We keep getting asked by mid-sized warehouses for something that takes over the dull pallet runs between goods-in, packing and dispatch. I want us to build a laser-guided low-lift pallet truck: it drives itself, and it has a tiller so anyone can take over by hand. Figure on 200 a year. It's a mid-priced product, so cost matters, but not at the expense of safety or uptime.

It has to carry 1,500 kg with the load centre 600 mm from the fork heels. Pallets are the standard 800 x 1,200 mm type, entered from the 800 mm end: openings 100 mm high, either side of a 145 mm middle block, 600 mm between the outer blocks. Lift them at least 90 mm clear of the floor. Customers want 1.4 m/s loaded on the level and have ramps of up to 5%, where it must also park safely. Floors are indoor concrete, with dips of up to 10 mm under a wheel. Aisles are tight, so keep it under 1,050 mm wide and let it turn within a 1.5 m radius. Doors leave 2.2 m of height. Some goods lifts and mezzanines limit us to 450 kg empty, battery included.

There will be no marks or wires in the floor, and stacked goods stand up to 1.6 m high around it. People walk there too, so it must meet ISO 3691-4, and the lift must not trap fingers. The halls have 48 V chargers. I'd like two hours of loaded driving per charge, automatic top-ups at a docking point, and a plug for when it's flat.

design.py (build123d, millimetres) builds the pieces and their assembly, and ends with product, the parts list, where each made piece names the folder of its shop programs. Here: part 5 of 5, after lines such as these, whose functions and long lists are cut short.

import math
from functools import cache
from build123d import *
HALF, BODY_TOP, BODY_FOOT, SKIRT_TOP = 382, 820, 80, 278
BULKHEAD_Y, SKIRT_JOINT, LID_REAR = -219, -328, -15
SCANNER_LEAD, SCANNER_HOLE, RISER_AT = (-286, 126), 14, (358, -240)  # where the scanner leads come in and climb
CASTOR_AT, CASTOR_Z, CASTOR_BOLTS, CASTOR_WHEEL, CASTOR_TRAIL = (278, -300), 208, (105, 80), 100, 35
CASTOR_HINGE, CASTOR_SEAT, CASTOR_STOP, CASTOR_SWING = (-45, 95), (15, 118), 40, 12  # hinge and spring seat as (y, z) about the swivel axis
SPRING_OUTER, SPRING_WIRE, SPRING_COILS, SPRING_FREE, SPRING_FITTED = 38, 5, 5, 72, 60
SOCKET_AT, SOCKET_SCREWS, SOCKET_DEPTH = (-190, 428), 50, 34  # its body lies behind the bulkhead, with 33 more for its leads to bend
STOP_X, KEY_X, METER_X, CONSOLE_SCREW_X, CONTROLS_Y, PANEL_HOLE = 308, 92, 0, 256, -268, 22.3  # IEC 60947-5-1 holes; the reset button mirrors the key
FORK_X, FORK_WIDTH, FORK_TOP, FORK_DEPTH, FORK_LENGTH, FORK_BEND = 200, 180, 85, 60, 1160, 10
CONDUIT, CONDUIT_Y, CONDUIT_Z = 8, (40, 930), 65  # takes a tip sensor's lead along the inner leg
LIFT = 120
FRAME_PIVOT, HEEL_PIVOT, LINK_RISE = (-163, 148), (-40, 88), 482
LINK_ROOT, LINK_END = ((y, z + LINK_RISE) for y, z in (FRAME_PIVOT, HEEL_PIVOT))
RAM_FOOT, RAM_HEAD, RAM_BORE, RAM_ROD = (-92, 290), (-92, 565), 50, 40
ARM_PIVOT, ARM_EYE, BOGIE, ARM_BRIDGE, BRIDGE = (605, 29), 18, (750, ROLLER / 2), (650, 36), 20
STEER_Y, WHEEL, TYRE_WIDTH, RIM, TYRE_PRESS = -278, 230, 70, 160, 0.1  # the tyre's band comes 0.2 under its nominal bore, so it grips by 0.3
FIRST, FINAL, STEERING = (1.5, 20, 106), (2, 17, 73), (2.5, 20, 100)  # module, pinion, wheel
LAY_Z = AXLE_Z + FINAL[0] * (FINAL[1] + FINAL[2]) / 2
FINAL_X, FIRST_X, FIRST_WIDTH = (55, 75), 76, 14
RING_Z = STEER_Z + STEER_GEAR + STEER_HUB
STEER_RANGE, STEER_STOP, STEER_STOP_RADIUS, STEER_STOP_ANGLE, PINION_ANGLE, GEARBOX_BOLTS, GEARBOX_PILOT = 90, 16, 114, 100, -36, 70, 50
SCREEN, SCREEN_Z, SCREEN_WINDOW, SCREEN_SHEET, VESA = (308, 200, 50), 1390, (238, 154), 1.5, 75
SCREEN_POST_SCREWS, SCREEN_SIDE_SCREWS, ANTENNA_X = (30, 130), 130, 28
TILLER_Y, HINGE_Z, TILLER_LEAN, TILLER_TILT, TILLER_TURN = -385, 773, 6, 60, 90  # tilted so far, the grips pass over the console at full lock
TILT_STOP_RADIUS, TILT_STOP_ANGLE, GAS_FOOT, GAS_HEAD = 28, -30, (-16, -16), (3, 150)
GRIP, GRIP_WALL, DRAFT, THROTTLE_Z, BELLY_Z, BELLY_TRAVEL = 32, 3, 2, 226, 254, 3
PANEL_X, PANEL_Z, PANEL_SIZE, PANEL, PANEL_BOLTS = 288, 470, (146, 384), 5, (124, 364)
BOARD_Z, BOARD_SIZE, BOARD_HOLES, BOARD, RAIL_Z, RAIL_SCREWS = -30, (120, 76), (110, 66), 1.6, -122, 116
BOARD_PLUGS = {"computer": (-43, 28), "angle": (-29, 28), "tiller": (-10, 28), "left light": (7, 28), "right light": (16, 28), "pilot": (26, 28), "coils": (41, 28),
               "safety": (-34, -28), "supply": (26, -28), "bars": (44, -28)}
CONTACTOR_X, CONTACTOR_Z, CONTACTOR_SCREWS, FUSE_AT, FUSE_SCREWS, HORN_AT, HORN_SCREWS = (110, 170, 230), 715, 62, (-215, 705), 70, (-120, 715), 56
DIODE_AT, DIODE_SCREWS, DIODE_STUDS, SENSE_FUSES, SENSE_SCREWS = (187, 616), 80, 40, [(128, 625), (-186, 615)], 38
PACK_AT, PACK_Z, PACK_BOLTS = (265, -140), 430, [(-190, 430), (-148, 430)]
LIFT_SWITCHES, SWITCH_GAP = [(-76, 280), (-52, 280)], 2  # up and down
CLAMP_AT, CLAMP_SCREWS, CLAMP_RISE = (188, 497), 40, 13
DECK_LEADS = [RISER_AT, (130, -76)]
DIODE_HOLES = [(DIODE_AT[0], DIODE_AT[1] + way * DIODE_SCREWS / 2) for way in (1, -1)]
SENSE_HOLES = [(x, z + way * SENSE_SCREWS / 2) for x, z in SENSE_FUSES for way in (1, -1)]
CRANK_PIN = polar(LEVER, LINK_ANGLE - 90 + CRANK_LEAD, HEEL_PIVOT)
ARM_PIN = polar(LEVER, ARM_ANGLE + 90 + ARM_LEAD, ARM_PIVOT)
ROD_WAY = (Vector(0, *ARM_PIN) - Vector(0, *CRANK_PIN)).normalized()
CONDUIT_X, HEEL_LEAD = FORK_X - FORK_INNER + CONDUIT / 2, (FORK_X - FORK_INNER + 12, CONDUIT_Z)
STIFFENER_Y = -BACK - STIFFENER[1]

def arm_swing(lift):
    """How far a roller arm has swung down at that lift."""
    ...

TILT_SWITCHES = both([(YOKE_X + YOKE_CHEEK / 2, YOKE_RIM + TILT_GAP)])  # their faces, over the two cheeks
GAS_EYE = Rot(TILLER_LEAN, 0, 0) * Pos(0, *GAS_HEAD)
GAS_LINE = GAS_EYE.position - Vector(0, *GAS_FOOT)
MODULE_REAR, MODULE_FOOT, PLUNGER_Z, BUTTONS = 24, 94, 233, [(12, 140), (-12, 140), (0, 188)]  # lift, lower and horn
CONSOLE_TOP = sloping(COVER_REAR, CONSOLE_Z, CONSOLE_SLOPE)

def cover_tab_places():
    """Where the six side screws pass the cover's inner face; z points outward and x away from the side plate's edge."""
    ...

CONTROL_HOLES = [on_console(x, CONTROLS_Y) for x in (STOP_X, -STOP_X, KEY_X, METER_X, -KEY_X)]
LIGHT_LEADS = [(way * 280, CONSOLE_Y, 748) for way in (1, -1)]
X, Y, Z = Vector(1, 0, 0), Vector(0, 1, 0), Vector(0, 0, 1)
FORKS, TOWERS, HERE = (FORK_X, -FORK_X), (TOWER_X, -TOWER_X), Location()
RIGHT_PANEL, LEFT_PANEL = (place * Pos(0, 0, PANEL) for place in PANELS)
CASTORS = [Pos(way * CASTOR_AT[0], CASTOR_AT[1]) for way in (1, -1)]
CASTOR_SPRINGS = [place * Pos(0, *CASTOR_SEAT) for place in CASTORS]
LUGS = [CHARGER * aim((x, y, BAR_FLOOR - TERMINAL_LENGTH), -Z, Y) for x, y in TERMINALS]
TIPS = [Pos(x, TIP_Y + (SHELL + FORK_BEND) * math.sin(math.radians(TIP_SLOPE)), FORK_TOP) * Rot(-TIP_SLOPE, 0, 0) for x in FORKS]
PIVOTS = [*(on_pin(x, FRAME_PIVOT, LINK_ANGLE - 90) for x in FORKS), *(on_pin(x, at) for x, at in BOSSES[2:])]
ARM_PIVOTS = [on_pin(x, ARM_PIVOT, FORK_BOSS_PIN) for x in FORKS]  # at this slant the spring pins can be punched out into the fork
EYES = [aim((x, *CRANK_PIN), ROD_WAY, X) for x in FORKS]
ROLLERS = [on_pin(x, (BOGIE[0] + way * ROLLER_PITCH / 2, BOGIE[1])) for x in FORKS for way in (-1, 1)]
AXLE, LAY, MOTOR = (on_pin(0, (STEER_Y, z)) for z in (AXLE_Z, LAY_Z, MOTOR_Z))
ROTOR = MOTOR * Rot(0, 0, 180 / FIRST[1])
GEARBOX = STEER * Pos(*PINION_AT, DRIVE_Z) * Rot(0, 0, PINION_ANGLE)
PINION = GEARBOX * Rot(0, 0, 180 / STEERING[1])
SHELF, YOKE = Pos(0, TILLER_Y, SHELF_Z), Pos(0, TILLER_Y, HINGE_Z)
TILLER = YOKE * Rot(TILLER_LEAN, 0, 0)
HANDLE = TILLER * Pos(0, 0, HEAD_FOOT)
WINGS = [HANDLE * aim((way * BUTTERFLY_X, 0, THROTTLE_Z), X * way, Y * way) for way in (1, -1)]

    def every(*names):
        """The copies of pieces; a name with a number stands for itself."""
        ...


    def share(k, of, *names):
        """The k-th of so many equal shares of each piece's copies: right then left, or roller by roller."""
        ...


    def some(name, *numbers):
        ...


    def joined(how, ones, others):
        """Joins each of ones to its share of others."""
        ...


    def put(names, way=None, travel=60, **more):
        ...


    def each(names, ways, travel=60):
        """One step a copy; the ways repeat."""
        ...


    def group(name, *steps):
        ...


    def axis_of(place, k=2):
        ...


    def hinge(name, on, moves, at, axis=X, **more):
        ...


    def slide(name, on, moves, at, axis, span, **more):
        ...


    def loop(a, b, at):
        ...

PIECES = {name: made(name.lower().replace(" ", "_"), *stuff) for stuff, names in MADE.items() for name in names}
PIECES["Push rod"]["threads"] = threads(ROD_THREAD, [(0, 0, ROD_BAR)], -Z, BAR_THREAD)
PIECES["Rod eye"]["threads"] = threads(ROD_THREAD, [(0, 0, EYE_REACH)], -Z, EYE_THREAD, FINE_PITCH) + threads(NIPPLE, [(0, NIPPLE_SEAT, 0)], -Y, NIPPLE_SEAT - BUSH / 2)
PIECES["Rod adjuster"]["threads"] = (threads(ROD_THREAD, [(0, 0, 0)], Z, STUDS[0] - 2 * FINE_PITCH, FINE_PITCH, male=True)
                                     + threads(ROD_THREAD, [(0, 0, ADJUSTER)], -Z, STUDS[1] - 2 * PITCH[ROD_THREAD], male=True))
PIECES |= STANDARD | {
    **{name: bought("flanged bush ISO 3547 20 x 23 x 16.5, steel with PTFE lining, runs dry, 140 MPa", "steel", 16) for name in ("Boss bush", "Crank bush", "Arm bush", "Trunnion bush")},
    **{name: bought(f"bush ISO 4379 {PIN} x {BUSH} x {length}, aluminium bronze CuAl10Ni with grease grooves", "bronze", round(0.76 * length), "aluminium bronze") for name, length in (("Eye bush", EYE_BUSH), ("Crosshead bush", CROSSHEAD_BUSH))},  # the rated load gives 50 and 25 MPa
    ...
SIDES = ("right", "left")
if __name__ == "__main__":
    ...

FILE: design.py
    BODIES = {
        "frame": ["Deck-1"],
        "steering pinion": every("Steering shaft", "Steering key", "Steering pinion", "Pinion washer", "Pinion screw"),
        "wheel unit": every("Gear case", "Case gasket", "Case lid", "Case dowel", "Case screw", "Plug seal", "Oil plug", "Axle O-ring", "Motor O-ring", "Axle housing", "Housing bolt", "Axle outer ring", "Shaft seal", "Lay outer ring", "End cap", "Traction motor", "Motor bolt",
                            "Brake", "Brake screw", "Encoder", "Encoder screw", "Steering gear", "Case bolt", "Steering dog", "Slewing inner ring", "Inner ring bolt"),
        "drive wheel": every("Wheel shaft", "Axle inner ring", "Bearing spacer", "Shim ring", "Wheel key", "Wheel gear", "End washer", "End screw", "Wheel hub", "Drive tyre", "Wheel bolt"),
        "layshaft": every("Layshaft", "Lay key", "Lay gear", "Lay inner ring"),
        "rotor": every("Traction rotor", "Motor key", "Motor pinion", "Brake key", "Brake hub", "Brake disc", "Encoder disc"),
        "cylinder": ["Lift cylinder-1"],
        "ram": ["Lift ram-1"],
        "carriage": every("Back plate", "Back stiffener", "Fork", "Fork tip", "Fork boss", "Conduit", "Conduit bush", "Heel grommet", "Heel lug", "Link lug", "Ram lug", "Tip sensor", "Tip screw", "Heel pin", "Heel circlip", "Arm pivot", "Arm spring pin", "Arm shim")
                    + share(2, 3, "Pivot boss", "Boss bush") + share(1, 2, "Cylinder pin", "Cylinder circlip", "Bellows screw") + share(1, 4, "Side shim") + every("Pin set screw")[2:],
        "crank": every("Crank cheek", "Torque tube", "Tube plug", "Crank bush", "Crank pin", "Eye shim") + share(0, 3, "Pivot pin", "Pivot spring pin") + share(0, 4, "Side shim"),
        "tiller yoke": every("Tiller spindle", "Spindle inner ring", "Turn pin", "Spindle nut", "Sensor rotor", "Yoke base", "Yoke grommet", "Yoke cheek", "Yoke screw", "Yoke bush", "Gas foot pin"),
        "tiller": every("Tiller arm", "Arm ear", "Hinge pin", "Hinge cap", "Cap washer", "Cap screw", "Tilt stop", "Gas head pin", "Tilt switch", "Switch washer", "Switch screw", "Hinge guard", "Guard screw", "Front shell", "Rear shell", "Shell screw", "Arm rivet nut", "Head screw", "Tiller module", "Module screw"),
        "gas rod": ["Gas spring rod-1"],
        "gas tube": ["Gas spring tube-1"],
        "throttle": every("Throttle shaft", "Butterfly", "Butterfly screw"),
        "belly button": every("Belly plunger", "Belly button", "Belly screw"),
    }
    JOINTS = [
        hinge("steering", "frame", "wheel unit", (0, STEER_Y, RING_Z), Z, range=[-STEER_RANGE, STEER_RANGE]),
        hinge("steering pinion", "frame", "steering pinion", GEARBOX.position, Z),
        hinge("traction", "wheel unit", "drive wheel", AXLE.position),
        hinge("layshaft", "wheel unit", "layshaft", (FINAL_X[0], STEER_Y, LAY_Z)),
        hinge("rotor", "wheel unit", "rotor", MOTOR.position),
        hinge("cylinder foot", "frame", "cylinder", (0, *RAM_FOOT)),
        slide("lift", "cylinder", "ram", (0, *RAM_HEAD), Z, [0, LIFT]),
        hinge("ram head", "ram", "carriage", (0, *RAM_HEAD)),
        hinge("crank", "carriage", "crank", (FORK_X, *HEEL_PIVOT)),
        hinge("tiller turn", "frame", "tiller yoke", SHELF.position, Z, range=[-TILLER_TURN, TILLER_TURN], holds_by=["Friction ring-1", "Tiller spindle-1"]),
        hinge("tiller tilt", "tiller yoke", "tiller", YOKE.position, range=[0, TILLER_TILT], holds_by="hand"),  # let go, the gas spring raises it with 7.8 N m against 4.7 of weight, and holds it on its stop
        hinge("gas foot", "tiller yoke", "gas rod", (YOKE * Pos(0, *GAS_FOOT)).position),
        slide("gas stroke", "gas rod", "gas tube", (YOKE * GAS_EYE).position, GAS_LINE.normalized(), [-22, 0]),
        hinge("throttle", "tiller", "throttle", WINGS[0].position, range=[-20, 20], holds_by="hand"),  # a spring in the module centres it
        slide("belly button", "tiller", "belly button", (HANDLE * Pos(0, 0, BELLY_Z)).position, axis_of(HANDLE), [-BELLY_TRAVEL, 0], holds_by=["Tiller module-1", "Belly plunger-1"]),
    ]
    LOOPS = [loop("frame", "crank", (FORK_X, *FRAME_PIVOT)), loop("tiller", "gas tube", (YOKE * GAS_EYE).position)]
    WHEELS = [["traction", "Drive tyre-1"]]

    for k, hand in enumerate(SIDES):
        x = FORKS[k]
        BODIES |= {
            f"{hand} link": share(k, 2, "Upper link") + share(2 + k, 6, "Pivot pin", "Pivot spring pin") + share(4 + k, 6, "Pivot pin", "Pivot spring pin") + share(2 + k, 4, "Side shim"),
            f"{hand} rod": share(k, 2, "Push rod", "Rod eye", "Rod adjuster", "Eye lock nut", "Rod lock nut", "Crosshead", "Eye bush", "Crosshead bush", "Grease nipple"),
            f"{hand} arm": share(k, 2, "Arm cheek", "Arm bush", "Trunnion bush", "Arm bridge", "Bridge screw", "Rod pin"),
            f"{hand} rocker": share(k, 2, "Rocker plate", "Trunnion", "Roller axle", "Axle spring pin", "Roller washer", "Roller inner ring"),
            f"{hand} castor": share(k, 2, "Castor fork", "Castor spring"),
            f"{hand} castor arm": share(k, 2, "Castor arm"),
            f"{hand} castor wheel": share(k, 2, "Castor wheel"),
        }
        JOINTS += [
            hinge(f"{hand} link", "carriage", f"{hand} link", (TOWERS[k], *LINK_END)),
            hinge(f"{hand} rod", "crank", f"{hand} rod", (x, *CRANK_PIN)),
            hinge(f"{hand} arm", "carriage", f"{hand} arm", (x, *ARM_PIVOT)),
            hinge(f"{hand} rocker", f"{hand} arm", f"{hand} rocker", (x, *BOGIE), range=[0, math.ceil(arm_swing(LIFT))], holds_by="load"),  # it rocks freely, and the floor keeps it level through this range
            hinge(f"{hand} castor", "frame", f"{hand} castor", CASTORS[k].position + Z * CASTOR_Z, Z),
            hinge(f"{hand} castor arm", f"{hand} castor", f"{hand} castor arm", CASTORS[k].position + (0, *CASTOR_HINGE), range=[0, CASTOR_SWING]),
            hinge(f"{hand} castor wheel", f"{hand} castor arm", f"{hand} castor wheel", (CASTORS[k].position.X, CASTOR_AT[1] + CASTOR_TRAIL, CASTOR_WHEEL / 2)),
        ]
        LOOPS += [loop("frame", f"{hand} link", (TOWERS[k], *LINK_ROOT)), loop(f"{hand} arm", f"{hand} rod", (x, *ARM_PIN))]
        WHEELS += [[f"{hand} castor wheel", f"Castor wheel-{k + 1}"]]
        for j, end in enumerate(("front", "rear"), 2 * k):
            BODIES[f"{hand} {end} roller"] = share(j, 4, "Load roller", "Roller outer ring")
            JOINTS += [hinge(f"{hand} {end} roller", f"{hand} rocker", f"{hand} {end} roller", ROLLERS[j].position)]
            WHEELS += [[f"{hand} {end} roller", f"Load roller-{j + 1}"]]

    SIDE_PLATES = every("Right side plate", "Left side plate")
    WELDS = [  # MIG fillet welds
        ("Deck", SIDE_PLATES + every("Skirt", "Bulkhead", "Rear wall", "Tower", "Crank hanger", "Rib", "Foot lug", "Pedestal")), (SIDE_PLATES, "Skirt"), (SIDE_PLATES, "Bulkhead"), (SIDE_PLATES, "Rear wall"),
        (SIDE_PLATES, "Castor plate"), ("Skirt", "Castor plate"), (SIDE_PLATES, share(0, 2, "Bumper ledge")), ("Skirt", share(1, 2, "Bumper ledge")), (SIDE_PLATES, "Scanner hood"), (SIDE_PLATES, every("Cover tab")[:6]), (SIDE_PLATES, every("Cover tab")[6:]),
        ("Bulkhead", every("Tower", "Pedestal", "Post seat", "Console tab")), ("Tower", "Post seat"),
        ("Tower-1", "Rib"), ("Tower-2", "Rib"), ("Rib-1", "Foot lug"), ("Rib-2", "Foot lug"), ("Pivot boss", every("Crank hanger", "Tower", "Link lug")),
        ("Back plate", every("Back stiffener", "Fork", "Heel lug", "Link lug", "Ram lug")), ("Back stiffener", "Ram lug"), ("Fork", "Fork tip"), ("Fork", "Fork boss"), ("Fork", "Conduit"), ("Torque tube", "Crank cheek"), ("Push rod", "Crosshead"), ("Trunnion", "Rocker plate"),
        ("Post foot", "Post"), ("Head tray", "Head gusset"), ("Shelf plate", "Tiller shelf"), ("Yoke base", "Yoke cheek"), ("Tiller arm", "Arm ear"),
    ]
    PRESSED = [
        ("Boss bush", "Pivot boss"), ("Crank bush", "Crank cheek"), ("Arm bush", "Arm cheek"), ("Trunnion bush", "Arm cheek"), ("Eye bush", "Rod eye"), ("Crosshead bush", "Crosshead"),
        ("Yoke bush", "Yoke cheek"), ("Pivot spring pin", every("Crank cheek", "Upper link", "Upper link")), ("Arm spring pin", some("Fork boss", 1, 3)),
        ("Axle spring pin", some("Rocker plate", 1, 2, 1, 2, 3, 4, 3, 4)), ("Roller outer ring", "Load roller"),
        ("Axle outer ring", "Axle housing"), ("Shaft seal", "Axle housing"), ("End cap", "Gear case"), ("Axle inner ring", "Wheel shaft"), ("Drive tyre", "Wheel hub"), ("Lay inner ring", "Layshaft"), ("Lay gear", "Layshaft"),
        ("Lay outer ring", every("Gear case", "Case lid")), (every("Wheel key", "Lay key", "Motor key", "Brake key", "Steering key"), every("Wheel shaft", "Layshaft", "Traction rotor", "Traction rotor", "Steering shaft")), ("Case dowel", "Gear case"), ("Traction rotor", every("Motor pinion", "Brake hub", "Encoder disc")),
        ("Spindle outer ring", "Tiller housing"), ("Tiller spindle", every("Spindle inner ring", "Turn pin", "Sensor rotor")), ("Gas foot pin", "Yoke cheek"), ("Gas head pin", "Tiller arm"), ("Tilt stop", "Arm ear"),
        ("Tube plug", "Torque tube"), ("Conduit bush", "Conduit"), ("Battery pin", "Deck"), ("Steering stop", "Drive plate"), ("Turn stop", "Tiller housing"),
        ("Console nut", "Console tab"), ("Handle nut", "Lid"), ("Bellows nut", "Lid"), ("Screen case nut", "Screen back"),
    ]
    UPSET = [("Screen rivet nut", "Post"), ("Gusset rivet nut", "Post"), ("Arm rivet nut", "Tiller arm")]
    # Screws into metal, but for the terminal screws, go in with medium thread locker, which also seals the eight that pass the gear case's floor; the light strips are self-adhesive
    JOINS = [join for how, pairs in (("weld", WELDS), ("press", PRESSED), ("stake", UPSET), ("glue", [("Safety edge", "Bumper"), ("Edge return", "Bumper"), ("Console", every("Right light strip", "Left light strip"))]), ("snap", [("Mounting rail", every("Safety controller", "Converter")), *((f"{name} circlip", f"{name} pin") for name in ("Cylinder", "Heel"))]))
             for ones, others in pairs for join in joined(how, ones, others)]

    OUT, UP_TILLER, CONSOLE_UP = (X, -X), axis_of(TILLER), CONSOLE_TOP.z_dir
    TILLER_BACK = axis_of(TILLER, 1)
    LOW_SWITCHGEAR = len(DIODE_HOLES + SENSE_HOLES)  # their screws go in before the steering motor stands in front of them

    def bearing(name, k, way, travel=40):
        return put([f"{name} inner ring-{k}", f"{name} outer ring-{k}"], way, travel)

    def leg(k):
        """A push rod with its roller arm and bogie."""
        n, hand, ends, shims = k + 1, SIDES[k], ((2 * k + 1, X), (2 * k + 2, -X)), share(k, 2, "Roller washer")
        return [
            *(group(f"roller {j}", put(f"Load roller-{j}"), bearing("Roller", 2 * j - 1, X), bearing("Roller", 2 * j, -X)) for j, _ in ends),
            *(group(f"rocker plate {j}", put(f"Rocker plate-{j}"), put(f"Trunnion-{j}", way, 30)) for j, way in ends),
            *(group(f"arm cheek {j}", put(f"Arm cheek-{j}"), put(f"Arm bush-{j}", way, 20), put(f"Trunnion bush-{j}", -way, 20)) for j, way in ends),
            group(f"{hand} eye", put(f"Rod eye-{n}"), *each(share(k, 2, "Eye bush"), OUT, 20), put(f"Grease nipple-{2 * k + 1}", axis_of(EYES[k], 1), 15)),
            group(f"{hand} adjuster", put(f"Rod adjuster-{n}"), put(f"Eye lock nut-{n}", -ROD_WAY, 40), put(f"Rod lock nut-{n}", ROD_WAY, 45)),
            group(f"{hand} rod", put(f"Crosshead-{n}"), put(f"Push rod-{n}", -ROD_WAY, 30), *each(share(k, 2, "Crosshead bush"), OUT, 35), put(f"Grease nipple-{2 * k + 2}", ROD_WAY, 15),
                  put(f"@{hand} adjuster", -ROD_WAY, 40), put(f"@{hand} eye", -ROD_WAY, 40)),
            group(f"{hand} leg", put(f"@rocker plate {2 * k + 2}"), put(share(k, 2, "Roller axle"), X, 30), put(shims[1::2], X, 110), *(put(f"@roller {j}", X, 110) for j, _ in ends), put(shims[::2], X, 30),
                  put(f"@rocker plate {2 * k + 1}", X, 30), put(share(k, 2, "Axle spring pin"), Z, 45), put(f"@arm cheek {2 * k + 2}", -X, 30), put(f"Arm bridge-{n}", X, 130),
                  put(f"@arm cheek {2 * k + 1}", X, 30), *each(share(k, 2, "Bridge screw"), OUT, 40), put(f"@{hand} rod", Z, 80), put(f"Rod pin-{n}", X, 160)),
        ]

    def along(names, *moves):
        return put(names, path=[[round(v, 4) for v in move] for move in moves])

    def pivot(k, pin_way, *spring_pin_way):
        return [along(f"Pivot pin-{k + 1}", *pin_way), along(share(k, 6, "Pivot spring pin"), *spring_pin_way)]

    ORDER = [
        # the frame's core is welded and its bosses and lugs are reamed in line; side plates and skirt are stitched on after that, and all is coated
        put("Deck"), put("Crank hanger", -Z), put("Foot lug", Z, 70), *each("Rib", [Z], 70), put("Tower", Z, 600), put("Bulkhead", -Y, 260), put("Pedestal", -Y, 240), put("Post seat", Z), put("Console tab", -Y),
        *each(some("Pivot boss", 1, 2, 3, 4), OUT, 40), put("Right side plate", X), put("Left side plate", -X), put("Castor plate", -Z, 150), put("Skirt", -Y, 160), put("Rear wall", Y),
        *each("Bumper ledge", [X, -X, -Z, -Z]), *each("Scanner hood", OUT), *each("Cover tab", [X] * 3 + [-X] * 3 + [Y] * 2), *each(share(0, 3, "Boss bush") + share(1, 3, "Boss bush"), OUT, 20),
        put("Console nut", -CONSOLE_UP, 10), *each("Scanner grommet", [-X, X], 20), put(["Riser grommet", "Deck grommet"], Z, 20), along("Corner scanner", Z * -17.5, Y * -120), put("Scanner screw", Z, 20),
        *(group(f"{hand} castor", put(share(k, 2, "Castor top", "Castor fork", "Castor arm", "Castor wheel")), put(f"Castor spring-{k + 1}", Y, 100)) for k, hand in enumerate(SIDES)),
        *(put(f"@{hand} castor", -Z, 210) for hand in SIDES), put("Castor bolt", -Z, 30),
        group("charger", put("Charging block"), put("Charging bar", X, 30), put("Bar screw", -X, 30), put("Terminal sleeve", -X, 30)),
        put("@charger", X, 40), put("Block washer", X, 20), put("Block screw", X, 35), put("Cable lug", -X, 10), put("Terminal washer", -X, 10), put("Terminal screw", -X, 40), put("Charging socket", X, 40), put("Socket screw", X, 35),
        put(["Blocking diode", "Sense fuse"], -Y), put(every("Switchgear washer")[-LOW_SWITCHGEAR:], -Y, 20), put(every("Switchgear screw")[-LOW_SWITCHGEAR:], -Y, 20),
        along("Power pack", X * 14, Z * 580), put("Pack bolt", -X, 40),
        # the drive
        group("drive carrier", put("Drive plate"), put(["Steering motor", "Steering shaft"], Z, 70), put("Gearbox screw", Z, 200),
              put("Steering key", axis_of(PINION, 0), 15), put("Steering pinion", -Z, 35), put("Pinion washer", -Z, 20), put("Pinion screw", -Z, 25), put("Steering stop", Z, 50), put("Home switch", Z, 45)),
        put("@drive carrier", -Y, 320), put("Pedestal bolt", Z, 45),
        group("axle", put("Axle housing"), bearing("Axle", 1, -X), put("Bearing spacer", X), bearing("Axle", 2, X), put("Shaft seal", -X, 20)),
        group("layshaft", put("Layshaft"), put("Lay key", Z, 20), put("Lay gear", X, 40), bearing("Lay", 2, X)),
        group("motor", put(["Traction motor", "Traction rotor"]), put("Motor key", axis_of(ROTOR, 0), 15), put("Motor pinion", X, 30), put("Brake key", axis_of(ROTOR, 0), 15), put("Brake hub", -X), put(["Brake", "Brake disc"], -X), put("Brake screw", -X, 45),
              put(["Encoder", "Encoder disc"], -X, 30), put("Encoder screw", -X, 20)),
        group("wheel", put("Wheel hub"), put("Drive tyre", X, 90)),
        group("wheel unit", put("Gear case"), put("Case dowel", X, 30), put(["Axle O-ring", "Motor O-ring"], -X, 10), put("@axle", -X, 30), put("Housing bolt", -X, 80), put("Wheel shaft", -X, 120), put("Shim ring", X), along("Wheel key", Z * 5, X * 60),
              bearing("Lay", 1, X, 60), put("Wheel gear", X),
              put("End washer", X, 30), put("End screw", X, 45), put("@layshaft", X, 70), put("End cap", -X, 20), put("@motor", -X, 70), put("Motor bolt", -X, 40), put("Case gasket", X, 30), put("Case lid", X, 30), put("Case screw", X, 35),
              put("Plug seal", X, 20), put("Oil plug", X, 20), put("@wheel", -X, 100), put("Wheel bolt", -X, 30), put("Steering gear", Z, 30), put("Case bolt", Z, 50), put("Steering dog", Z, 30),
              put(["Slewing inner ring", "Slewing outer ring"], Z, 30), put("Inner ring bolt", Z, 45)),
        put("@wheel unit", -Z, 460), along("Outer ring bolt", Z * 45, Y * 400),
        # the carriage and its linkage
        *leg(0), *leg(1),
        group("linkage", put("Torque tube"), *each(some("Crank cheek", 2, 1, 3, 4), [X, X, -X, -X], 80), *each("Crank bush", OUT, 20), *each("Tube plug", OUT, 20), put("@right leg", -Z, 80), put("@left leg", -Z, 80), put("Eye shim", -Z, 60), *each("Crank pin", OUT, 80)),
        group("carriage", put("Back plate"), put("Back stiffener", -Y), put(["Heel lug", "Link lug", "Ram lug"], -Y), *each(some("Pivot boss", 5, 6), OUT, 40), put("Fork", Y), put("Conduit", Y, 960), put("Fork boss", -Z), put("Fork tip", Y), put("Heel grommet", -Y, 20), *each("Conduit bush", [-Y, Y], 12),
              *each(share(2, 3, "Boss bush"), OUT, 20), put("Tip sensor", -Z, 40), put("Tip screw", axis_of(TIPS[0]), 20), put("@linkage", -Z, 190),
              put(share(1, 4, "Side shim"), Z, 80), *each("Heel pin", OUT, 120), *each("Heel circlip", OUT, 10), put(share(1, 2, "Pin set screw"), -Y, 20), put("Arm shim", -Z, 60), *each("Arm pivot", OUT, 190), put("Arm spring pin", axis_of(ARM_PIVOTS[0], 0), 45)),
        along(["Lift cylinder", "Lift ram"], Z * 60, Y * 140), along("Cylinder pin-1", X * 90, Z * 80, Y * 120), *each(share(0, 2, "Cylinder circlip"), OUT, 10), put(share(0, 4, "Pin set screw"), Y, 40), along("Lift switch", Y * -18, Z * 60, Y * 130),
        put("Upper link", Y, 220), *(step for k in (0, 1) for step in pivot(2 + k, [OUT[k] * -72, Y * 200], Z * 45, Y * 200)),
        put("@carriage", Y, 220), along("Cylinder pin-2", X * -80, Z * -50, Y * -400), *each(share(1, 2, "Cylinder circlip"), OUT, 10), along(share(1, 4, "Pin set screw"), Y * -30, Z * -50, Y * -400),
        put(share(0, 4, "Side shim"), -Z, 80), put(share(1, 2, "Side shim"), Z, 100),
        *(step for k in (0, 1) for step in pivot(k, [OUT[k] * -72], axis_of(PIVOTS[k], 0) * 45) + pivot(4 + k, [OUT[k] * -72, Y * 5, Z * 280], Z * 280)),
        # the electrics
        put("Battery pin", Z, 30), put("Battery", Z, 580), put("Battery bolt", Y, 25),
        group("drive panel", put("Drive panel"), put(["Traction drive", "Steering drive"], -Y), put("Drive screw", -Y, 20)),
        group("control panel", put("Control panel"), put(["Computer", "Mounting rail", "Board spacer"], -Y), put(["Computer screw", "Rail screw", "Switching board"], -Y, 20), put("Board screw", -Y, 20), put(["Safety controller", "Converter"], -Y, 20)),
        along(["@drive panel", "@control panel"], Y * -20, (-3, 0, 10), Y * -300), put("Panel screw", -Y, 20), put(["Contactor", "Fuse block", "Horn", "Cable clamp"], -Y),
        put(every("Switchgear washer")[:-LOW_SWITCHGEAR], -Y, 20), put(every("Switchgear screw")[:-LOW_SWITCHGEAR], -Y, 20),
        # post, screen and head
        group("screen case", put("Screen case"), put("Antenna", Z, 20), put("Antenna nut", -Z, 15)),
        group("hood", put("Head hood"), put("Navigation lidar", Z, 20), put("Lidar screw", -Z, 20), put("Lamp bracket", -Y, 20), put("Bracket screw", -Y, 25), put("Bracket nut", Y, 15), put("Lamp grommet", -Y, 15), put("Spotlight", -Y), *each("Lamp screw", OUT, 20)),
        group("head", put("Head tray"), put("Head gusset", -Z, 20), put("Head pillar", Z, 20), put("Tray screw", -Z, 25), put("@hood", Z, 70), put("Hood screw", Z, 20)),
        group("screen back", put("Screen back"), *each("Screen case nut", [-X, -X, X, X], 10)),
        group("post", put("Post foot"), put("Post", Z, 20), put("Screen rivet nut", -Y, 20), *each("Gusset rivet nut", OUT, 20), put("@screen back", -Y, 20), put("Screen post screw", -Y, 20), put("Screen grommet", -Y, 15),
              put("Touch screen", -Y, 40), put("VESA screw", Y, 20), put("@screen case", -Y),
              *each("Screen case screw", [X, X, -X, -X], 20), *each("Gusset shim", OUT, 10), put("@head", Z), *each("Gusset screw", OUT, 25)),
        put("@post", Z, 30), put("Foot bolt", Z, 35),
        # the tiller, which is wired while the front is open
        group("shelf", put("Shelf plate"), put("Tiller shelf", -Y, 20)), put("@shelf", -Y, 260), put("Shelf bolt", -Y, 25),
        group("spindle", put("Tiller spindle"), put("Turn pin", X, 20)),
        group("tiller pivot", put("Tiller housing"), bearing("Spindle", 1, Z), bearing("Spindle", 2, -Z), put("Wave washer", Z, 20), put("Friction ring", Z, 20), put("@spindle", Z, 110), put("Spindle nut", -Z, 40), put(["Angle sensor", "Sensor rotor"], -Z, 40), put("Sensor screw", -Z, 40),
              put("Turn stop", Z, 40)),
        put("@tiller pivot", Z, 110), put("Flange screw", Z, 60), put("Tiller collar", Z, 130), put("Collar screw", Z, 30),
        group("yoke", put("Yoke base"), put("Yoke cheek", Z, 20), put("Yoke grommet", Z, 20), *each("Yoke bush", OUT, 20)),
        put("@yoke", Z, 20), put("Yoke screw", Z, 100),
        group("tiller arm", put("Tiller arm"), *each("Arm ear", OUT, 20), put(["Gas spring rod", "Gas spring tube"], -UP_TILLER, 220), put("Gas head pin", X, 70),
              *each("Arm rivet nut", [TILLER_BACK, -TILLER_BACK], 20), put("Tilt switch", -UP_TILLER, 130), put("Switch washer", TILLER_BACK, 10), put("Switch screw", TILLER_BACK, 20)),
        put("@tiller arm", UP_TILLER, 220), *each(every("Hinge pin", "Tilt stop", "Gas foot pin"), [X], 90), *each("Hinge cap", OUT, 20), *each("Cap washer", OUT, 20), *each("Cap screw", OUT, 30),
        put("Hinge guard", -TILLER_BACK, 30), put("Guard screw", -TILLER_BACK, 20),
        group("rear shell", put("Rear shell"), put(["Tiller module", "Throttle shaft", "Belly plunger"], -TILLER_BACK), put("Module screw", TILLER_BACK, 30)),
        put("@rear shell", TILLER_BACK), put("Front shell", -TILLER_BACK), *each("Head screw", [TILLER_BACK, -TILLER_BACK], 25), put("Shell screw", -TILLER_BACK),
        *each("Butterfly", OUT, 30), *each("Butterfly screw", OUT, 25), put("Belly button", UP_TILLER, 20), put("Belly screw", UP_TILLER, 25),
        # the covers; for service, six screws free the cover, and tiller and console stay as they are
        group("console", put("Console"), put(["Right light strip", "Left light strip"], -Y, 90), *(put(share(k, 2, "Stop switch", "Stop button"), CONSOLE_UP) for k in (0, 1)), put(["Key switch", "Battery meter", "Reset button"], CONSOLE_UP), put("Panel nut", -CONSOLE_UP, 50)),
        put("@console", Z, 140), put("Console screw", CONSOLE_UP, 20), put("Cover", -Y, 260), *each("Cover screw", [axis_of(place) for place in cover_tab_places()], 20),
        group("lid", put("Lid"), put("Handle nut", -Z, 10), put("Bellows nut", -Y, 10), put("Lid handle", Z, 25), put("Handle screw", Z, 15)), put("@lid", Z), put("Lid screw", Y, 20),
        put("Bellows", Y, 30), put("Bellows screw", Y, 20),
        group("bumper", put("Bumper"), put("Safety edge", -Y, 320)), put("@bumper", -Y, 320), put("Bumper bolt", -Z, 30), put("Edge return", Y, 40),
    ]

    def lifting(*heights):
        """The floor keeps the bogies level while their arms swing."""
        return [{"move": {"lift": to, **{f"{hand} rocker": round(arm_swing(to), 1) for hand in SIDES}}, "seconds": abs(to - start) / 100, "steady": True} for start, to in zip(heights, heights[1:])]

    def lead(d, finish, *way):
        """A cable along corners, bent to 3.2 diameters; a body's name holds for the corners after it, and from one body to the next the cable hangs free, round any corners named "free"."""
        body, corners, through = "frame", [], []
        for corner in way:
            if isinstance(corner, str):
                body = corner
            else:
                corners.append((body, Vector(corner)))
        for k, (body, here) in enumerate(corners):
            ways = [(b - a).normalized() for (_, a), (_, b) in zip(corners[max(k - 1, 0):k + 1], corners[max(k, 1):k + 2])] if k else [(corners[1][1] - here).normalized()]
            reach = 3.2 * d * math.tan(math.radians(ways[0].get_angle(ways[-1])) / 2)
            for spot, heading in ((here - ways[0] * reach, ways[0]), (here + ways[-1] * reach, ways[-1]))[:1 + (reach > 0.5)]:
                through += [[body, [round(v, 1) for v in spot], [round(v, 3) for v in heading]]] * (body != "free")
        return {"d": d, "finish": finish, "through": through}

    def on(place, *spots):
        return [(place * Pos(spot)).position for spot in spots]

    def plug(name):
        """Where a lead meets the switching board."""
        return (LEFT_PANEL * Pos(0, BOARD_Z, 10 + BOARD) * Pos(BOARD_PLUGS[name])).position

    def to_board(name, y):
        return [(plug(name).X, y, plug(name).Z), plug(name)]

    def above(name, y, z):
        return [(plug(name).X, y, z), *to_board(name, y)]

    def tip_lead(way, terminal, z):
        (x, y), conduit, heel, down = DECK_LEADS[1], way * CONDUIT_X, way * HEEL_LEAD[0], -264 + 4 * way
        return lead(4, SIGNAL, "carriage", *on(TIPS[way < 0], (0, 116, -17), (0, 90, -17)), (conduit, 960, CONDUIT_Z), (conduit, 32, CONDUIT_Z), (heel, 12, CONDUIT_Z), (heel, -34, CONDUIT_Z), (heel, y, 80),
                    "frame", (way * x, y, 230), (way * x, y, z), (way * x, -134, z), *([(8 - x, -134, z)] if way > 0 else []), (4 * way + 4 - x, down, z), (-200, down, z), (-200, down, 286),
                    (terminal, LOOM_Y, 286), (terminal, LOOM_Y, 313), (terminal, -296, 313))

    def steered(up, *start):
        """Up the steering axis and round a level loop to the clamp: 500 mm of free cable bend for the quarter turn to each side."""
        z, y = CLAMP_AT[1] + up, BULKHEAD_Y - CLAMP_RISE
        return ["wheel unit", *start, (up, STEER_Y, start[-1][2]), (up, STEER_Y, z + 15), "free", (-115, STEER_Y, z + 15), (-115, -145, z + 15), "frame", (105, -145, z + 10), (105, y, z), (CLAMP_AT[0] + 20, y, z)]

    def from_safety(x, z):
        """From a terminal of the safety controller up into the loom that crosses the drive bay."""
        return [(x, -296, 383), (x, LOOM_Y, 383), (x, LOOM_Y, z)]

    def to_safety(start, z, x):
        """Across the drive bay, ahead of that loom, and down to a lower terminal of the safety controller."""
        return [(start, LOOM_Y - 8, z), (x, LOOM_Y - 8, z), (x, LOOM_Y - 8, 313), (x, -296, 313)]

    def sense_fuse(k, up, off):
        """At a sense fuse's upper or lower terminal, and that far off it."""
        return [(SENSE_FUSES[k][0], BULKHEAD_Y - 18 - out, SENSE_FUSES[k][1] + 6 * up) for out in (0, off)]

    def socket_lead(y, z, off):
        """From a contact of the charging socket, and that far inward."""
        return [(HALF - SOCKET_DEPTH - out, SOCKET_AT[0] + y, SOCKET_AT[1] + z) for out in (0, off)]

    def lift_lead(switch, z, socket):
        x, low = switch
        return lead(4, SIGNAL, (x, STIFFENER_Y - SWITCH_GAP - 50, low), (x, -114, low), (x, -114, 335), (x, -132, 375), (x, -132, z), (130, -140, z), (130, -228, z), (205, -228, z), (205, PLUG_Y, 668), (socket, PLUG_Y, 668), (socket, PLUG_Y, 615))

    PLUS, MINUS, SERVO_LEAD, SIGNAL = "#c02020 plastic", "#202020 plastic", "#e07818 plastic", "#808488 plastic"
    FUSE_Y, STUD_Y, PLUG_Y, LOOM_Y = BULKHEAD_Y - 37.5, BULKHEAD_Y - 55.5, BULKHEAD_Y - PANEL - 20, -318  # lugs on the fuse block and the contactors; sockets of the drives and the computer
    STOP_LEAD, METER_LEAD = on(CONTROL_HOLES[0], (0, 0, -45))[0], on(CONTROL_HOLES[3], (-10, 0, -25))[0]
    ANODE, CATHODE = ((DIODE_AT[0], BULKHEAD_Y - 33.5, DIODE_AT[1] + way * DIODE_STUDS / 2) for way in (-1, 1))
    PUMP_X = PACK_AT[0] + 75.5
    PUMP_PLUS, PUMP_MINUS = (PUMP_X, -156, 624), (PUMP_X, -124, 624)
    CABLES = [
        # 48 V
        lead(7, PLUS, (-303, -185, 737), (-303, FUSE_Y, 737), (-265, FUSE_Y, 717), (-234, FUSE_Y, 717)),
        lead(7, MINUS, (-325, -185, 738), (-325, FUSE_Y, 738), (-325, FUSE_Y, 693), (-234, FUSE_Y, 693)),
        lead(7, PLUS, (-196, FUSE_Y, 717), (0, FUSE_Y, 717), (70, STUD_Y, 715), (99, STUD_Y, 715)),
        lead(7, PLUS, (121, STUD_Y, 715), (121, STUD_Y, 660), (250, -292, 660), (250, -292, 284), (250, PLUG_Y, 284), (250, PLUG_Y, 310)),
        lead(7, MINUS, (-196, FUSE_Y, 693), (-160, FUSE_Y, 693), (-90, -292, 702), (262, -292, 702), (262, -292, 284), (262, PLUG_Y, 284), (262, PLUG_Y, 310)),
        lead(7, PLUS, (286, PLUG_Y, 460), (286, PLUG_Y, 525)),
        lead(7, MINUS, (326, PLUG_Y, 460), (326, PLUG_Y, 525)),
        lead(7, PLUS, (121, STUD_Y, 715), (159, STUD_Y, 715)),
        lead(7, PLUS, (181, STUD_Y, 715), (181, STUD_Y, 673), (PUMP_X, STUD_Y, 673), (PUMP_X, STUD_Y, 718), (PUMP_X, -156, 718), PUMP_PLUS),
        lead(7, MINUS, PUMP_MINUS, (PUMP_X, -124, 745), (220, -168, 745), (34, -168, 745), (34, -268, 738), (-196, -268, 738), (-196, FUSE_Y, 693)),
        lead(6, MINUS, (-219, -235, 681), (-219, -235, 645), (-219, -310, 645), (-219, -310, 440), (-240, -310, 383), (-240, -290, 383)),
        lead(4, PLUS, *on(CONTROL_HOLES[2], (10, 0, -36), (30, 0, -36)), (140, -275, 755), (268, -275, 755), (268, -275, 650), (258, PLUG_Y, 640), (258, PLUG_Y, 615)),
        # charging
        lead(7, PLUS, (99, STUD_Y, 715), (99, STUD_Y, 745), (219, STUD_Y, 745), (219, STUD_Y, 715)),
        lead(7, PLUS, *on(LUGS[0], (24, 0, 4.2), (250, 0, 4.2)), (335, -274, 596), (220, -274, 596), ANODE),
        lead(7, PLUS, CATHODE, (212, -284, 612), (241, -283, 640), (241, -283, 690), (241, STUD_Y, 715)),
        lead(7, MINUS, *on(LUGS[1], (24, 0, 4.2), (45, 0, 4.2)), (366, -150, 405), (366, -150, 520), (360, -124, 570), PUMP_MINUS),
        lead(7, PLUS, *socket_lead(-7, -3, 24), (324, -197, 735), (324, -284, 735), (245, -284, 735), (219, STUD_Y, 715)),
        lead(7, MINUS, *socket_lead(7, -3, 24), (324, -183, 530), (343, -124, 590), PUMP_MINUS),
        lead(3, SIGNAL, *socket_lead(0, 8, 12), (332, -190, 660), (332, -190, 750), (346, -290, 735), (-255, -296, 735), *above("pilot", -298, 690)),
        lead(3, PLUS, ANODE, *sense_fuse(0, -1, 16)[::-1]),
        lead(3, PLUS, *sense_fuse(0, 1, 20), (85, -300, 708), (-226, -300, 708), (-226, -300, 440), *to_board("bars", -300)),
        lead(3, MINUS, (-196, FUSE_Y, 693), *sense_fuse(1, 1, 24)[::-1]),
        lead(3, MINUS, *sense_fuse(1, -1, 57), (-208, -294, 440), *to_board("bars", -294)),
        # motors, brake and encoders
        lead(11, SERVO_LEAD, *steered(0, (-40, STEER_Y, 365.5)), (272, PLUG_Y, CLAMP_AT[1]), (272, PLUG_Y, 460)),
        lead(5, SIGNAL, *steered(-9, (-124, STEER_Y, 320.5), (-124, STEER_Y, 378)), (224, -236, 488), (224, LOOM_Y - 8, 488), *to_safety(224, 554, -320)),
        lead(5, SIGNAL, (243, PLUG_Y, 460), (243, PLUG_Y, 488), (243, LOOM_Y - 8, 488), *to_safety(243, 561, -338)),
        lead(4, SIGNAL, *steered(8.5, (-99, -262, 346.9), (-99, -260, 376), (-20, -260, 376)), (232, -240, 506), (232, LOOM_Y, 506), (232, LOOM_Y, 568), *from_safety(-307, 568)[::-1]),
        lead(8, SERVO_LEAD, *on(GEARBOX, (0, 38, 165), (0, 80, 165)), (215, PLUG_Y - 10, 645), (275, PLUG_Y, 645), (275, PLUG_Y, 615)),
        lead(4, SIGNAL, (0, STEER_Y + STEER_STOP_RADIUS, 475), (0, STEER_Y + STEER_STOP_RADIUS, 490), (120, -226, 470), (200, -248, 470), (200, LOOM_Y - 8, 470), *to_safety(200, 547, -303)),
        lead(5, SIGNAL, GEARBOX.position + (-26, 0, 184), GEARBOX.position + (-45, 0, 184), (76, GEARBOX.position.Y, 568), *to_safety(76, 568, -346)),
        # 24 V and CAN
        lead(4, MINUS, (-262, -290, 383), (-262, -310, 383), *to_board("supply", -310)),
        lead(4, SIGNAL, (-322, -296, 383), (-322, -312, 383), *to_board("safety", -312)),
        lead(4, SIGNAL, plug("computer"), (plug("computer").X, -262, plug("computer").Z), (plug("computer").X, -262, 494), (plug("computer").X, -248, 509)),
        lead(5, SIGNAL, (-270, PLUG_Y, 509), (-270, PLUG_Y, 490), (-270, LOOM_Y, 495), (-270, LOOM_Y, 541), (300, LOOM_Y, 541), (300, LOOM_Y, 495), (300, PLUG_Y, 490), (300, PLUG_Y, 460)),
        lead(5, SIGNAL, (313, PLUG_Y, 460), (313, PLUG_Y, 525)),
        lead(6, SIGNAL, *above("coils", -310, 560)[::-1], (90, -310, 560), (164, -245, 630), (164, -245, 691)),
        lead(5, SIGNAL, (CONTACTOR_X[1] + 22, -235, 725), (CONTACTOR_X[2] - 22, -235, 725)),
        lead(4, SIGNAL, (252, -235, 725), (292, -235, 725), (292, -190, 725), (350, -76, 690), (350, -76, PACK_Z), (312, -76, PACK_Z)),
        lift_lead(LIFT_SWITCHES[0], 544, 322), lift_lead(LIFT_SWITCHES[1], 539, 308),
        tip_lead(1, -296, 550), tip_lead(-1, -287, 550),
        # stop circuit: buttons, key, scanners and edge in; main contactor and both drives out
        lead(5, SIGNAL, (10 - STOP_X, STOP_LEAD.Y, STOP_LEAD.Z), (-275, STOP_LEAD.Y, STOP_LEAD.Z), (-235, -292, 758), (235, -292, 758), (275, STOP_LEAD.Y, STOP_LEAD.Z), (STOP_X - 10, STOP_LEAD.Y, STOP_LEAD.Z)),
        lead(5, SIGNAL, *from_safety(-345, 630), (-345, -265, 690), (-345, STOP_LEAD.Y, STOP_LEAD.Z), (-10 - STOP_X, STOP_LEAD.Y, STOP_LEAD.Z)),
        lead(4, SIGNAL, *from_safety(-336, 630), (-262, -280, 680), (-250, -280, 750), (20, -280, 750), *on(CONTROL_HOLES[2], (-30, 0, -36), (-10, 0, -36))),
        lead(3, SIGNAL, *from_safety(-329, 630), (-254, -280, 672), (-242, -274, 746), (-140, -274, 746), *on(CONTROL_HOLES[4], (-30, 0, -26), (-10, 0, -26))),
        lead(5, SIGNAL, *from_safety(-314, 574), (RISER_AT[0], LOOM_Y, 574), (*RISER_AT, 574), (*RISER_AT, SCANNER_LEAD[1]), (RISER_AT[0], *SCANNER_LEAD), (391.5, *SCANNER_LEAD)),
        lead(5, SIGNAL, (-391.5, *SCANNER_LEAD), (-358, *SCANNER_LEAD), (-358, -240, 126), (-358, -240, 281), (-330, -318, 281), (-330, -318, 313), (-330, -296, 313)),
        lead(3, SIGNAL, (-446, -210, 67), (-353.5, -210, 67), (-353.5, -210, 230), (-353.5, -240, 230), (-353.5, -240, 275), (-310, -312, 275), (-310, -312, 313), (-310, -296, 313)),
        lead(5, SIGNAL, *from_safety(-286, 547), (78, LOOM_Y, 547), (104, -245, 640), (104, -245, 691)),
        lead(6, SIGNAL, *from_safety(-293, 554), (282, LOOM_Y, 554), (282, LOOM_Y, 284), (282, PLUG_Y, 284), (282, PLUG_Y, 310)),
        lead(6, SIGNAL, *from_safety(-300, 561), (292, LOOM_Y, 561), (292, LOOM_Y, 640), (292, PLUG_Y, 640), (292, PLUG_Y, 615)),
        # console and tiller
        lead(6, MINUS, *on(CONTROL_HOLES[2], (-10, 0, -25)), *on(CONTROL_HOLES[3], (10, 0, -25))),
        lead(6, MINUS, METER_LEAD, METER_LEAD - X * 25, (-70, METER_LEAD.Y, 746), (FUSE_AT[0], METER_LEAD.Y, 746), (FUSE_AT[0], -251, 724)),
        lead(3, SIGNAL, LIGHT_LEADS[0], (280, -298, 748), (240, -298, 742), (-268, -298, 742), *above("right light", -298, 690)),
        lead(3, SIGNAL, LIGHT_LEADS[1], (-280, -296, 748), *above("left light", -298, 690)),
        lead(4, SIGNAL, (-142, PLUG_Y, 715), (-160, PLUG_Y, 715), (-160, PLUG_Y, 660), (-248, PLUG_Y, 660), (-248, PLUG_Y, 623)),
        lead(6, MINUS, "tiller", *on(HANDLE, (0, 8, MODULE_FOOT)), *on(TILLER, (0, 8, 186), (0, 16, 160), (0, 15, 60)), "tiller yoke", *on(YOKE, (0, 17, -4), (0, 0, -36)), (0, TILLER_Y, 700), "frame", (0, TILLER_Y, 590),
             (-200, TILLER_Y, 590), *above("tiller", -298, 590)),
        *(lead(3, SIGNAL, "tiller", *on(TILLER, (x, 15, z + 40), (x, 15, 175), (x / 2, 3, 225)), *on(HANDLE, (x / 2, 3, MODULE_FOOT))) for x, z in TILT_SWITCHES),
        lead(4, SIGNAL, (-26, TILLER_Y, 612), (-26, TILLER_Y, 597), (-200, TILLER_Y, 597), *above("angle", -298, 597)),
        # post
        lead(6, MINUS, (0, -206, SCREEN_Z), (0, -164, SCREEN_Z), (0, -164, 748), (0, -236, 748), (-286, -236, 748), (-286, -240, 660), (-286, -240, 623)),
        lead(6, SIGNAL, (0, -185, 1858), (0, -185, 1835), (-12, -174, 1800), (-12, -174, 748), (-12, -228, 753), (-295, -228, 753), (-295, -246, 660), (-295, -246, 623)),
        lead(4, SIGNAL, (0, -356, 1822), (0, -300, 1822), (12, -170, 1822), (12, -170, 748), (12, -244, 748), (-275, -244, 748), (-275, -240, 660), (-275, -240, 623)),
        *(lead(2, MINUS, (x, -212, 1482), (x, -200, 1482), (x, -200, 1460), (x, -208, 1442)) for x in (ANTENNA_X, -ANTENNA_X)),
        # oil: one DN6 hose, G1/4 at both ends
        lead(11, "black rubber", (PACK_AT[0] - 50, -90, PACK_Z), (100, -90, PACK_Z), "cylinder", (90, RAM_FOOT[0], 335), (44, RAM_FOOT[0], 335)),
    ]
    product = {
        "name": "Laser-guided low-lift pallet truck, 1500 kg",
        "yearly": 200,
        "pieces": PIECES,
        "bodies": BODIES,
        "joins": JOINS,
        "joints": JOINTS,
        "loops": LOOPS,
        "couples": [
            {"follows": "layshaft", "drive": "traction", "ratio": -FINAL[2] / FINAL[1], "between": ["Layshaft-1", "Wheel gear-1"]},
            {"follows": "rotor", "drive": "layshaft", "ratio": -FIRST[2] / FIRST[1], "between": ["Motor pinion-1", "Lay gear-1"]},
            {"follows": "steering pinion", "drive": "steering", "ratio": -STEERING[2] / STEERING[1], "between": ["Steering pinion-1", "Steering gear-1"]},
        ],
        "stops": [
            *({"joint": f"{hand} castor arm", "at": at, "between": share(k, 2, "Castor arm", "Castor fork")} for k, hand in enumerate(SIDES) for at in (0, CASTOR_SWING)),
            *({"joint": "lift", "at": at, "between": ["Lift ram-1", "Lift cylinder-1"]} for at in (0, LIFT)),
            *({"joint": "tiller turn", "at": way * TILLER_TURN, "between": ["Turn pin-1", stop]} for way, stop in zip((1, -1), every("Turn stop"))),
            *({"joint": "tiller tilt", "at": at, "between": ["Tilt stop-1", "Yoke cheek-1"]} for at in (0, TILLER_TILT)),
            *({"joint": "belly button", "at": at, "between": ["Belly plunger-1", "Tiller module-1"]} for at in (0, -BELLY_TRAVEL)),
        ],
        "springs": [{"copy": copy, "from": [f"{hand} castor arm", list(place.position)], "to": [f"{hand} castor", list(place.position + Z * SPRING_FITTED)]} for copy, hand, place in zip(every("Castor spring"), SIDES, CASTOR_SPRINGS)],
        "slings": [["Bellows-1", "frame", "carriage"]],
        "drives": [
            {"joint": "traction", "by": ["Traction motor-1", "Traction rotor-1"], "rated": 100, "peak": 260, "speed": 790, "brake": True},  # 4.8 N m, 12 peak, through 22.8:1: 1.6 m/s
            {"joint": "steering", "by": ["Steering motor-1", "Steering shaft-1"], "rated": 135, "peak": 220, "speed": 72},  # 0.64 N m through 250:1
            {"joint": "lift", "by": ["Lift cylinder-1", "Lift ram-1"], "rated": 19600, "peak": 23500, "speed": 28, "brake": True},  # 10 MPa, relief at 12; the rated load takes 9.6 with friction; its brake is the check valve
        ],
        "tools": [{"on": "Fork-1", "at": [0, 600, FORK_TOP], "payload_kg": 1500}],  # both forks share it
        "rolls": {"along": [0, -1, 0], "wheels": WHEELS, "driven_by": "traction"},
        "carries": [{"on": every("Fork"), "newtons": 14700}],

        # Rails: 48 V from the battery (51.2 V, 40 Ah, 80 A slow fuse, 10 mm2) through the main contactor to both drives (100 and 20 A peak) and through the pump contactor to the pump (25 A).
        #   48 V through the 10 A fuse to the meter and the key switch; from the key to the drives' precharge inputs, and back to feed the converter; 24 V, 10 A from it to the switching board; 5 V from the board's regulator.
        # Charging (40 A): the socket lies straight behind the 80 A fuse, so it charges a flat or switched-off truck, and its pilot tells the board not to drive. The bars lie behind a blocking diode and the third contactor,
        #   so the battery never feeds them. The board closes that contactor while its optocoupler sees a charger on the bars' side of the diode; each sense lead has a 1 A fuse within 100 mm of its stud.
        # Traction motor (three 6 mm2 cores in an orange sleeve): traction drive. Its encoder: safety controller, which passes the signal on to that drive. Steering motor (orange, hybrid) and both lift switches: steering drive.
        #   Pump motor: second contactor. The coils of the second and third contactors and of the lowering valve: the board's switched outputs, by the coil loom, all on the safe rail.
        # Safety controller, inputs on two channels each: stop buttons in series, safety edge, scanners, fork tip sensors, the key's mode contacts, both motors' safety encoders by leads of their own, and, passed on by the board,
        #   the two tilt switches, the belly switch and the tiller's angle. The home switch checks the steering encoder at each pass; the reset button ends a stop.
        #   Automatic: it picks the scanners' fields by speed and angle. Forks first it holds the speed to 0.3 m/s (ISO 3691-4), which stops in 0.1 m: the scanners watch both flanks, and the tip sensors the way ahead.
        #   Manual: it mutes them, holds the speed to a walk, brakes unless both tilt switches see the yoke, and stops if the angle's channels, or wheel and tiller, disagree.
        #   Outputs, each by its own lead: the brake's coil (0.8 A), two-channel torque-off of each drive, the main contactor's coil with its mirror contact read back, and the safe rail (1.3 A). A stop drops them all.
        # Tiller module (through the hollow spindle), angle sensor and light strips: switching board, which is on CAN with the computer and both drives.
        #   Screen with antennas, lidar, spotlight (up the post) and horn: computer.
        "cables": CABLES,
        "order": ORDER,
        "show": [
            {"move": {"traction": -360}, "seconds": 1.2},
            *lifting(0, 50, 85, 105, LIFT),
            {"move": {"traction": 0}, "seconds": 1.2},
            {"move": {"tiller tilt": 50, "tiller turn": 45, "steering": 45}, "seconds": 1},
            {"move": {"tiller turn": -45, "steering": -45}, "seconds": 1},
            {"move": {"tiller tilt": 0, "tiller turn": 0, "steering": 0}, "seconds": 0.8},
            *lifting(LIFT, 105, 85, 50, 0),
        ],
        "spec": {"grams": 400000, "size": [None, None, 1900], "volts": 48,
                 "loads": [{"in": copy, "bar": 0.3} for copy in every("Gear case", "Case lid")]},  # a closed oil bath: only its air swells as it warms
    }
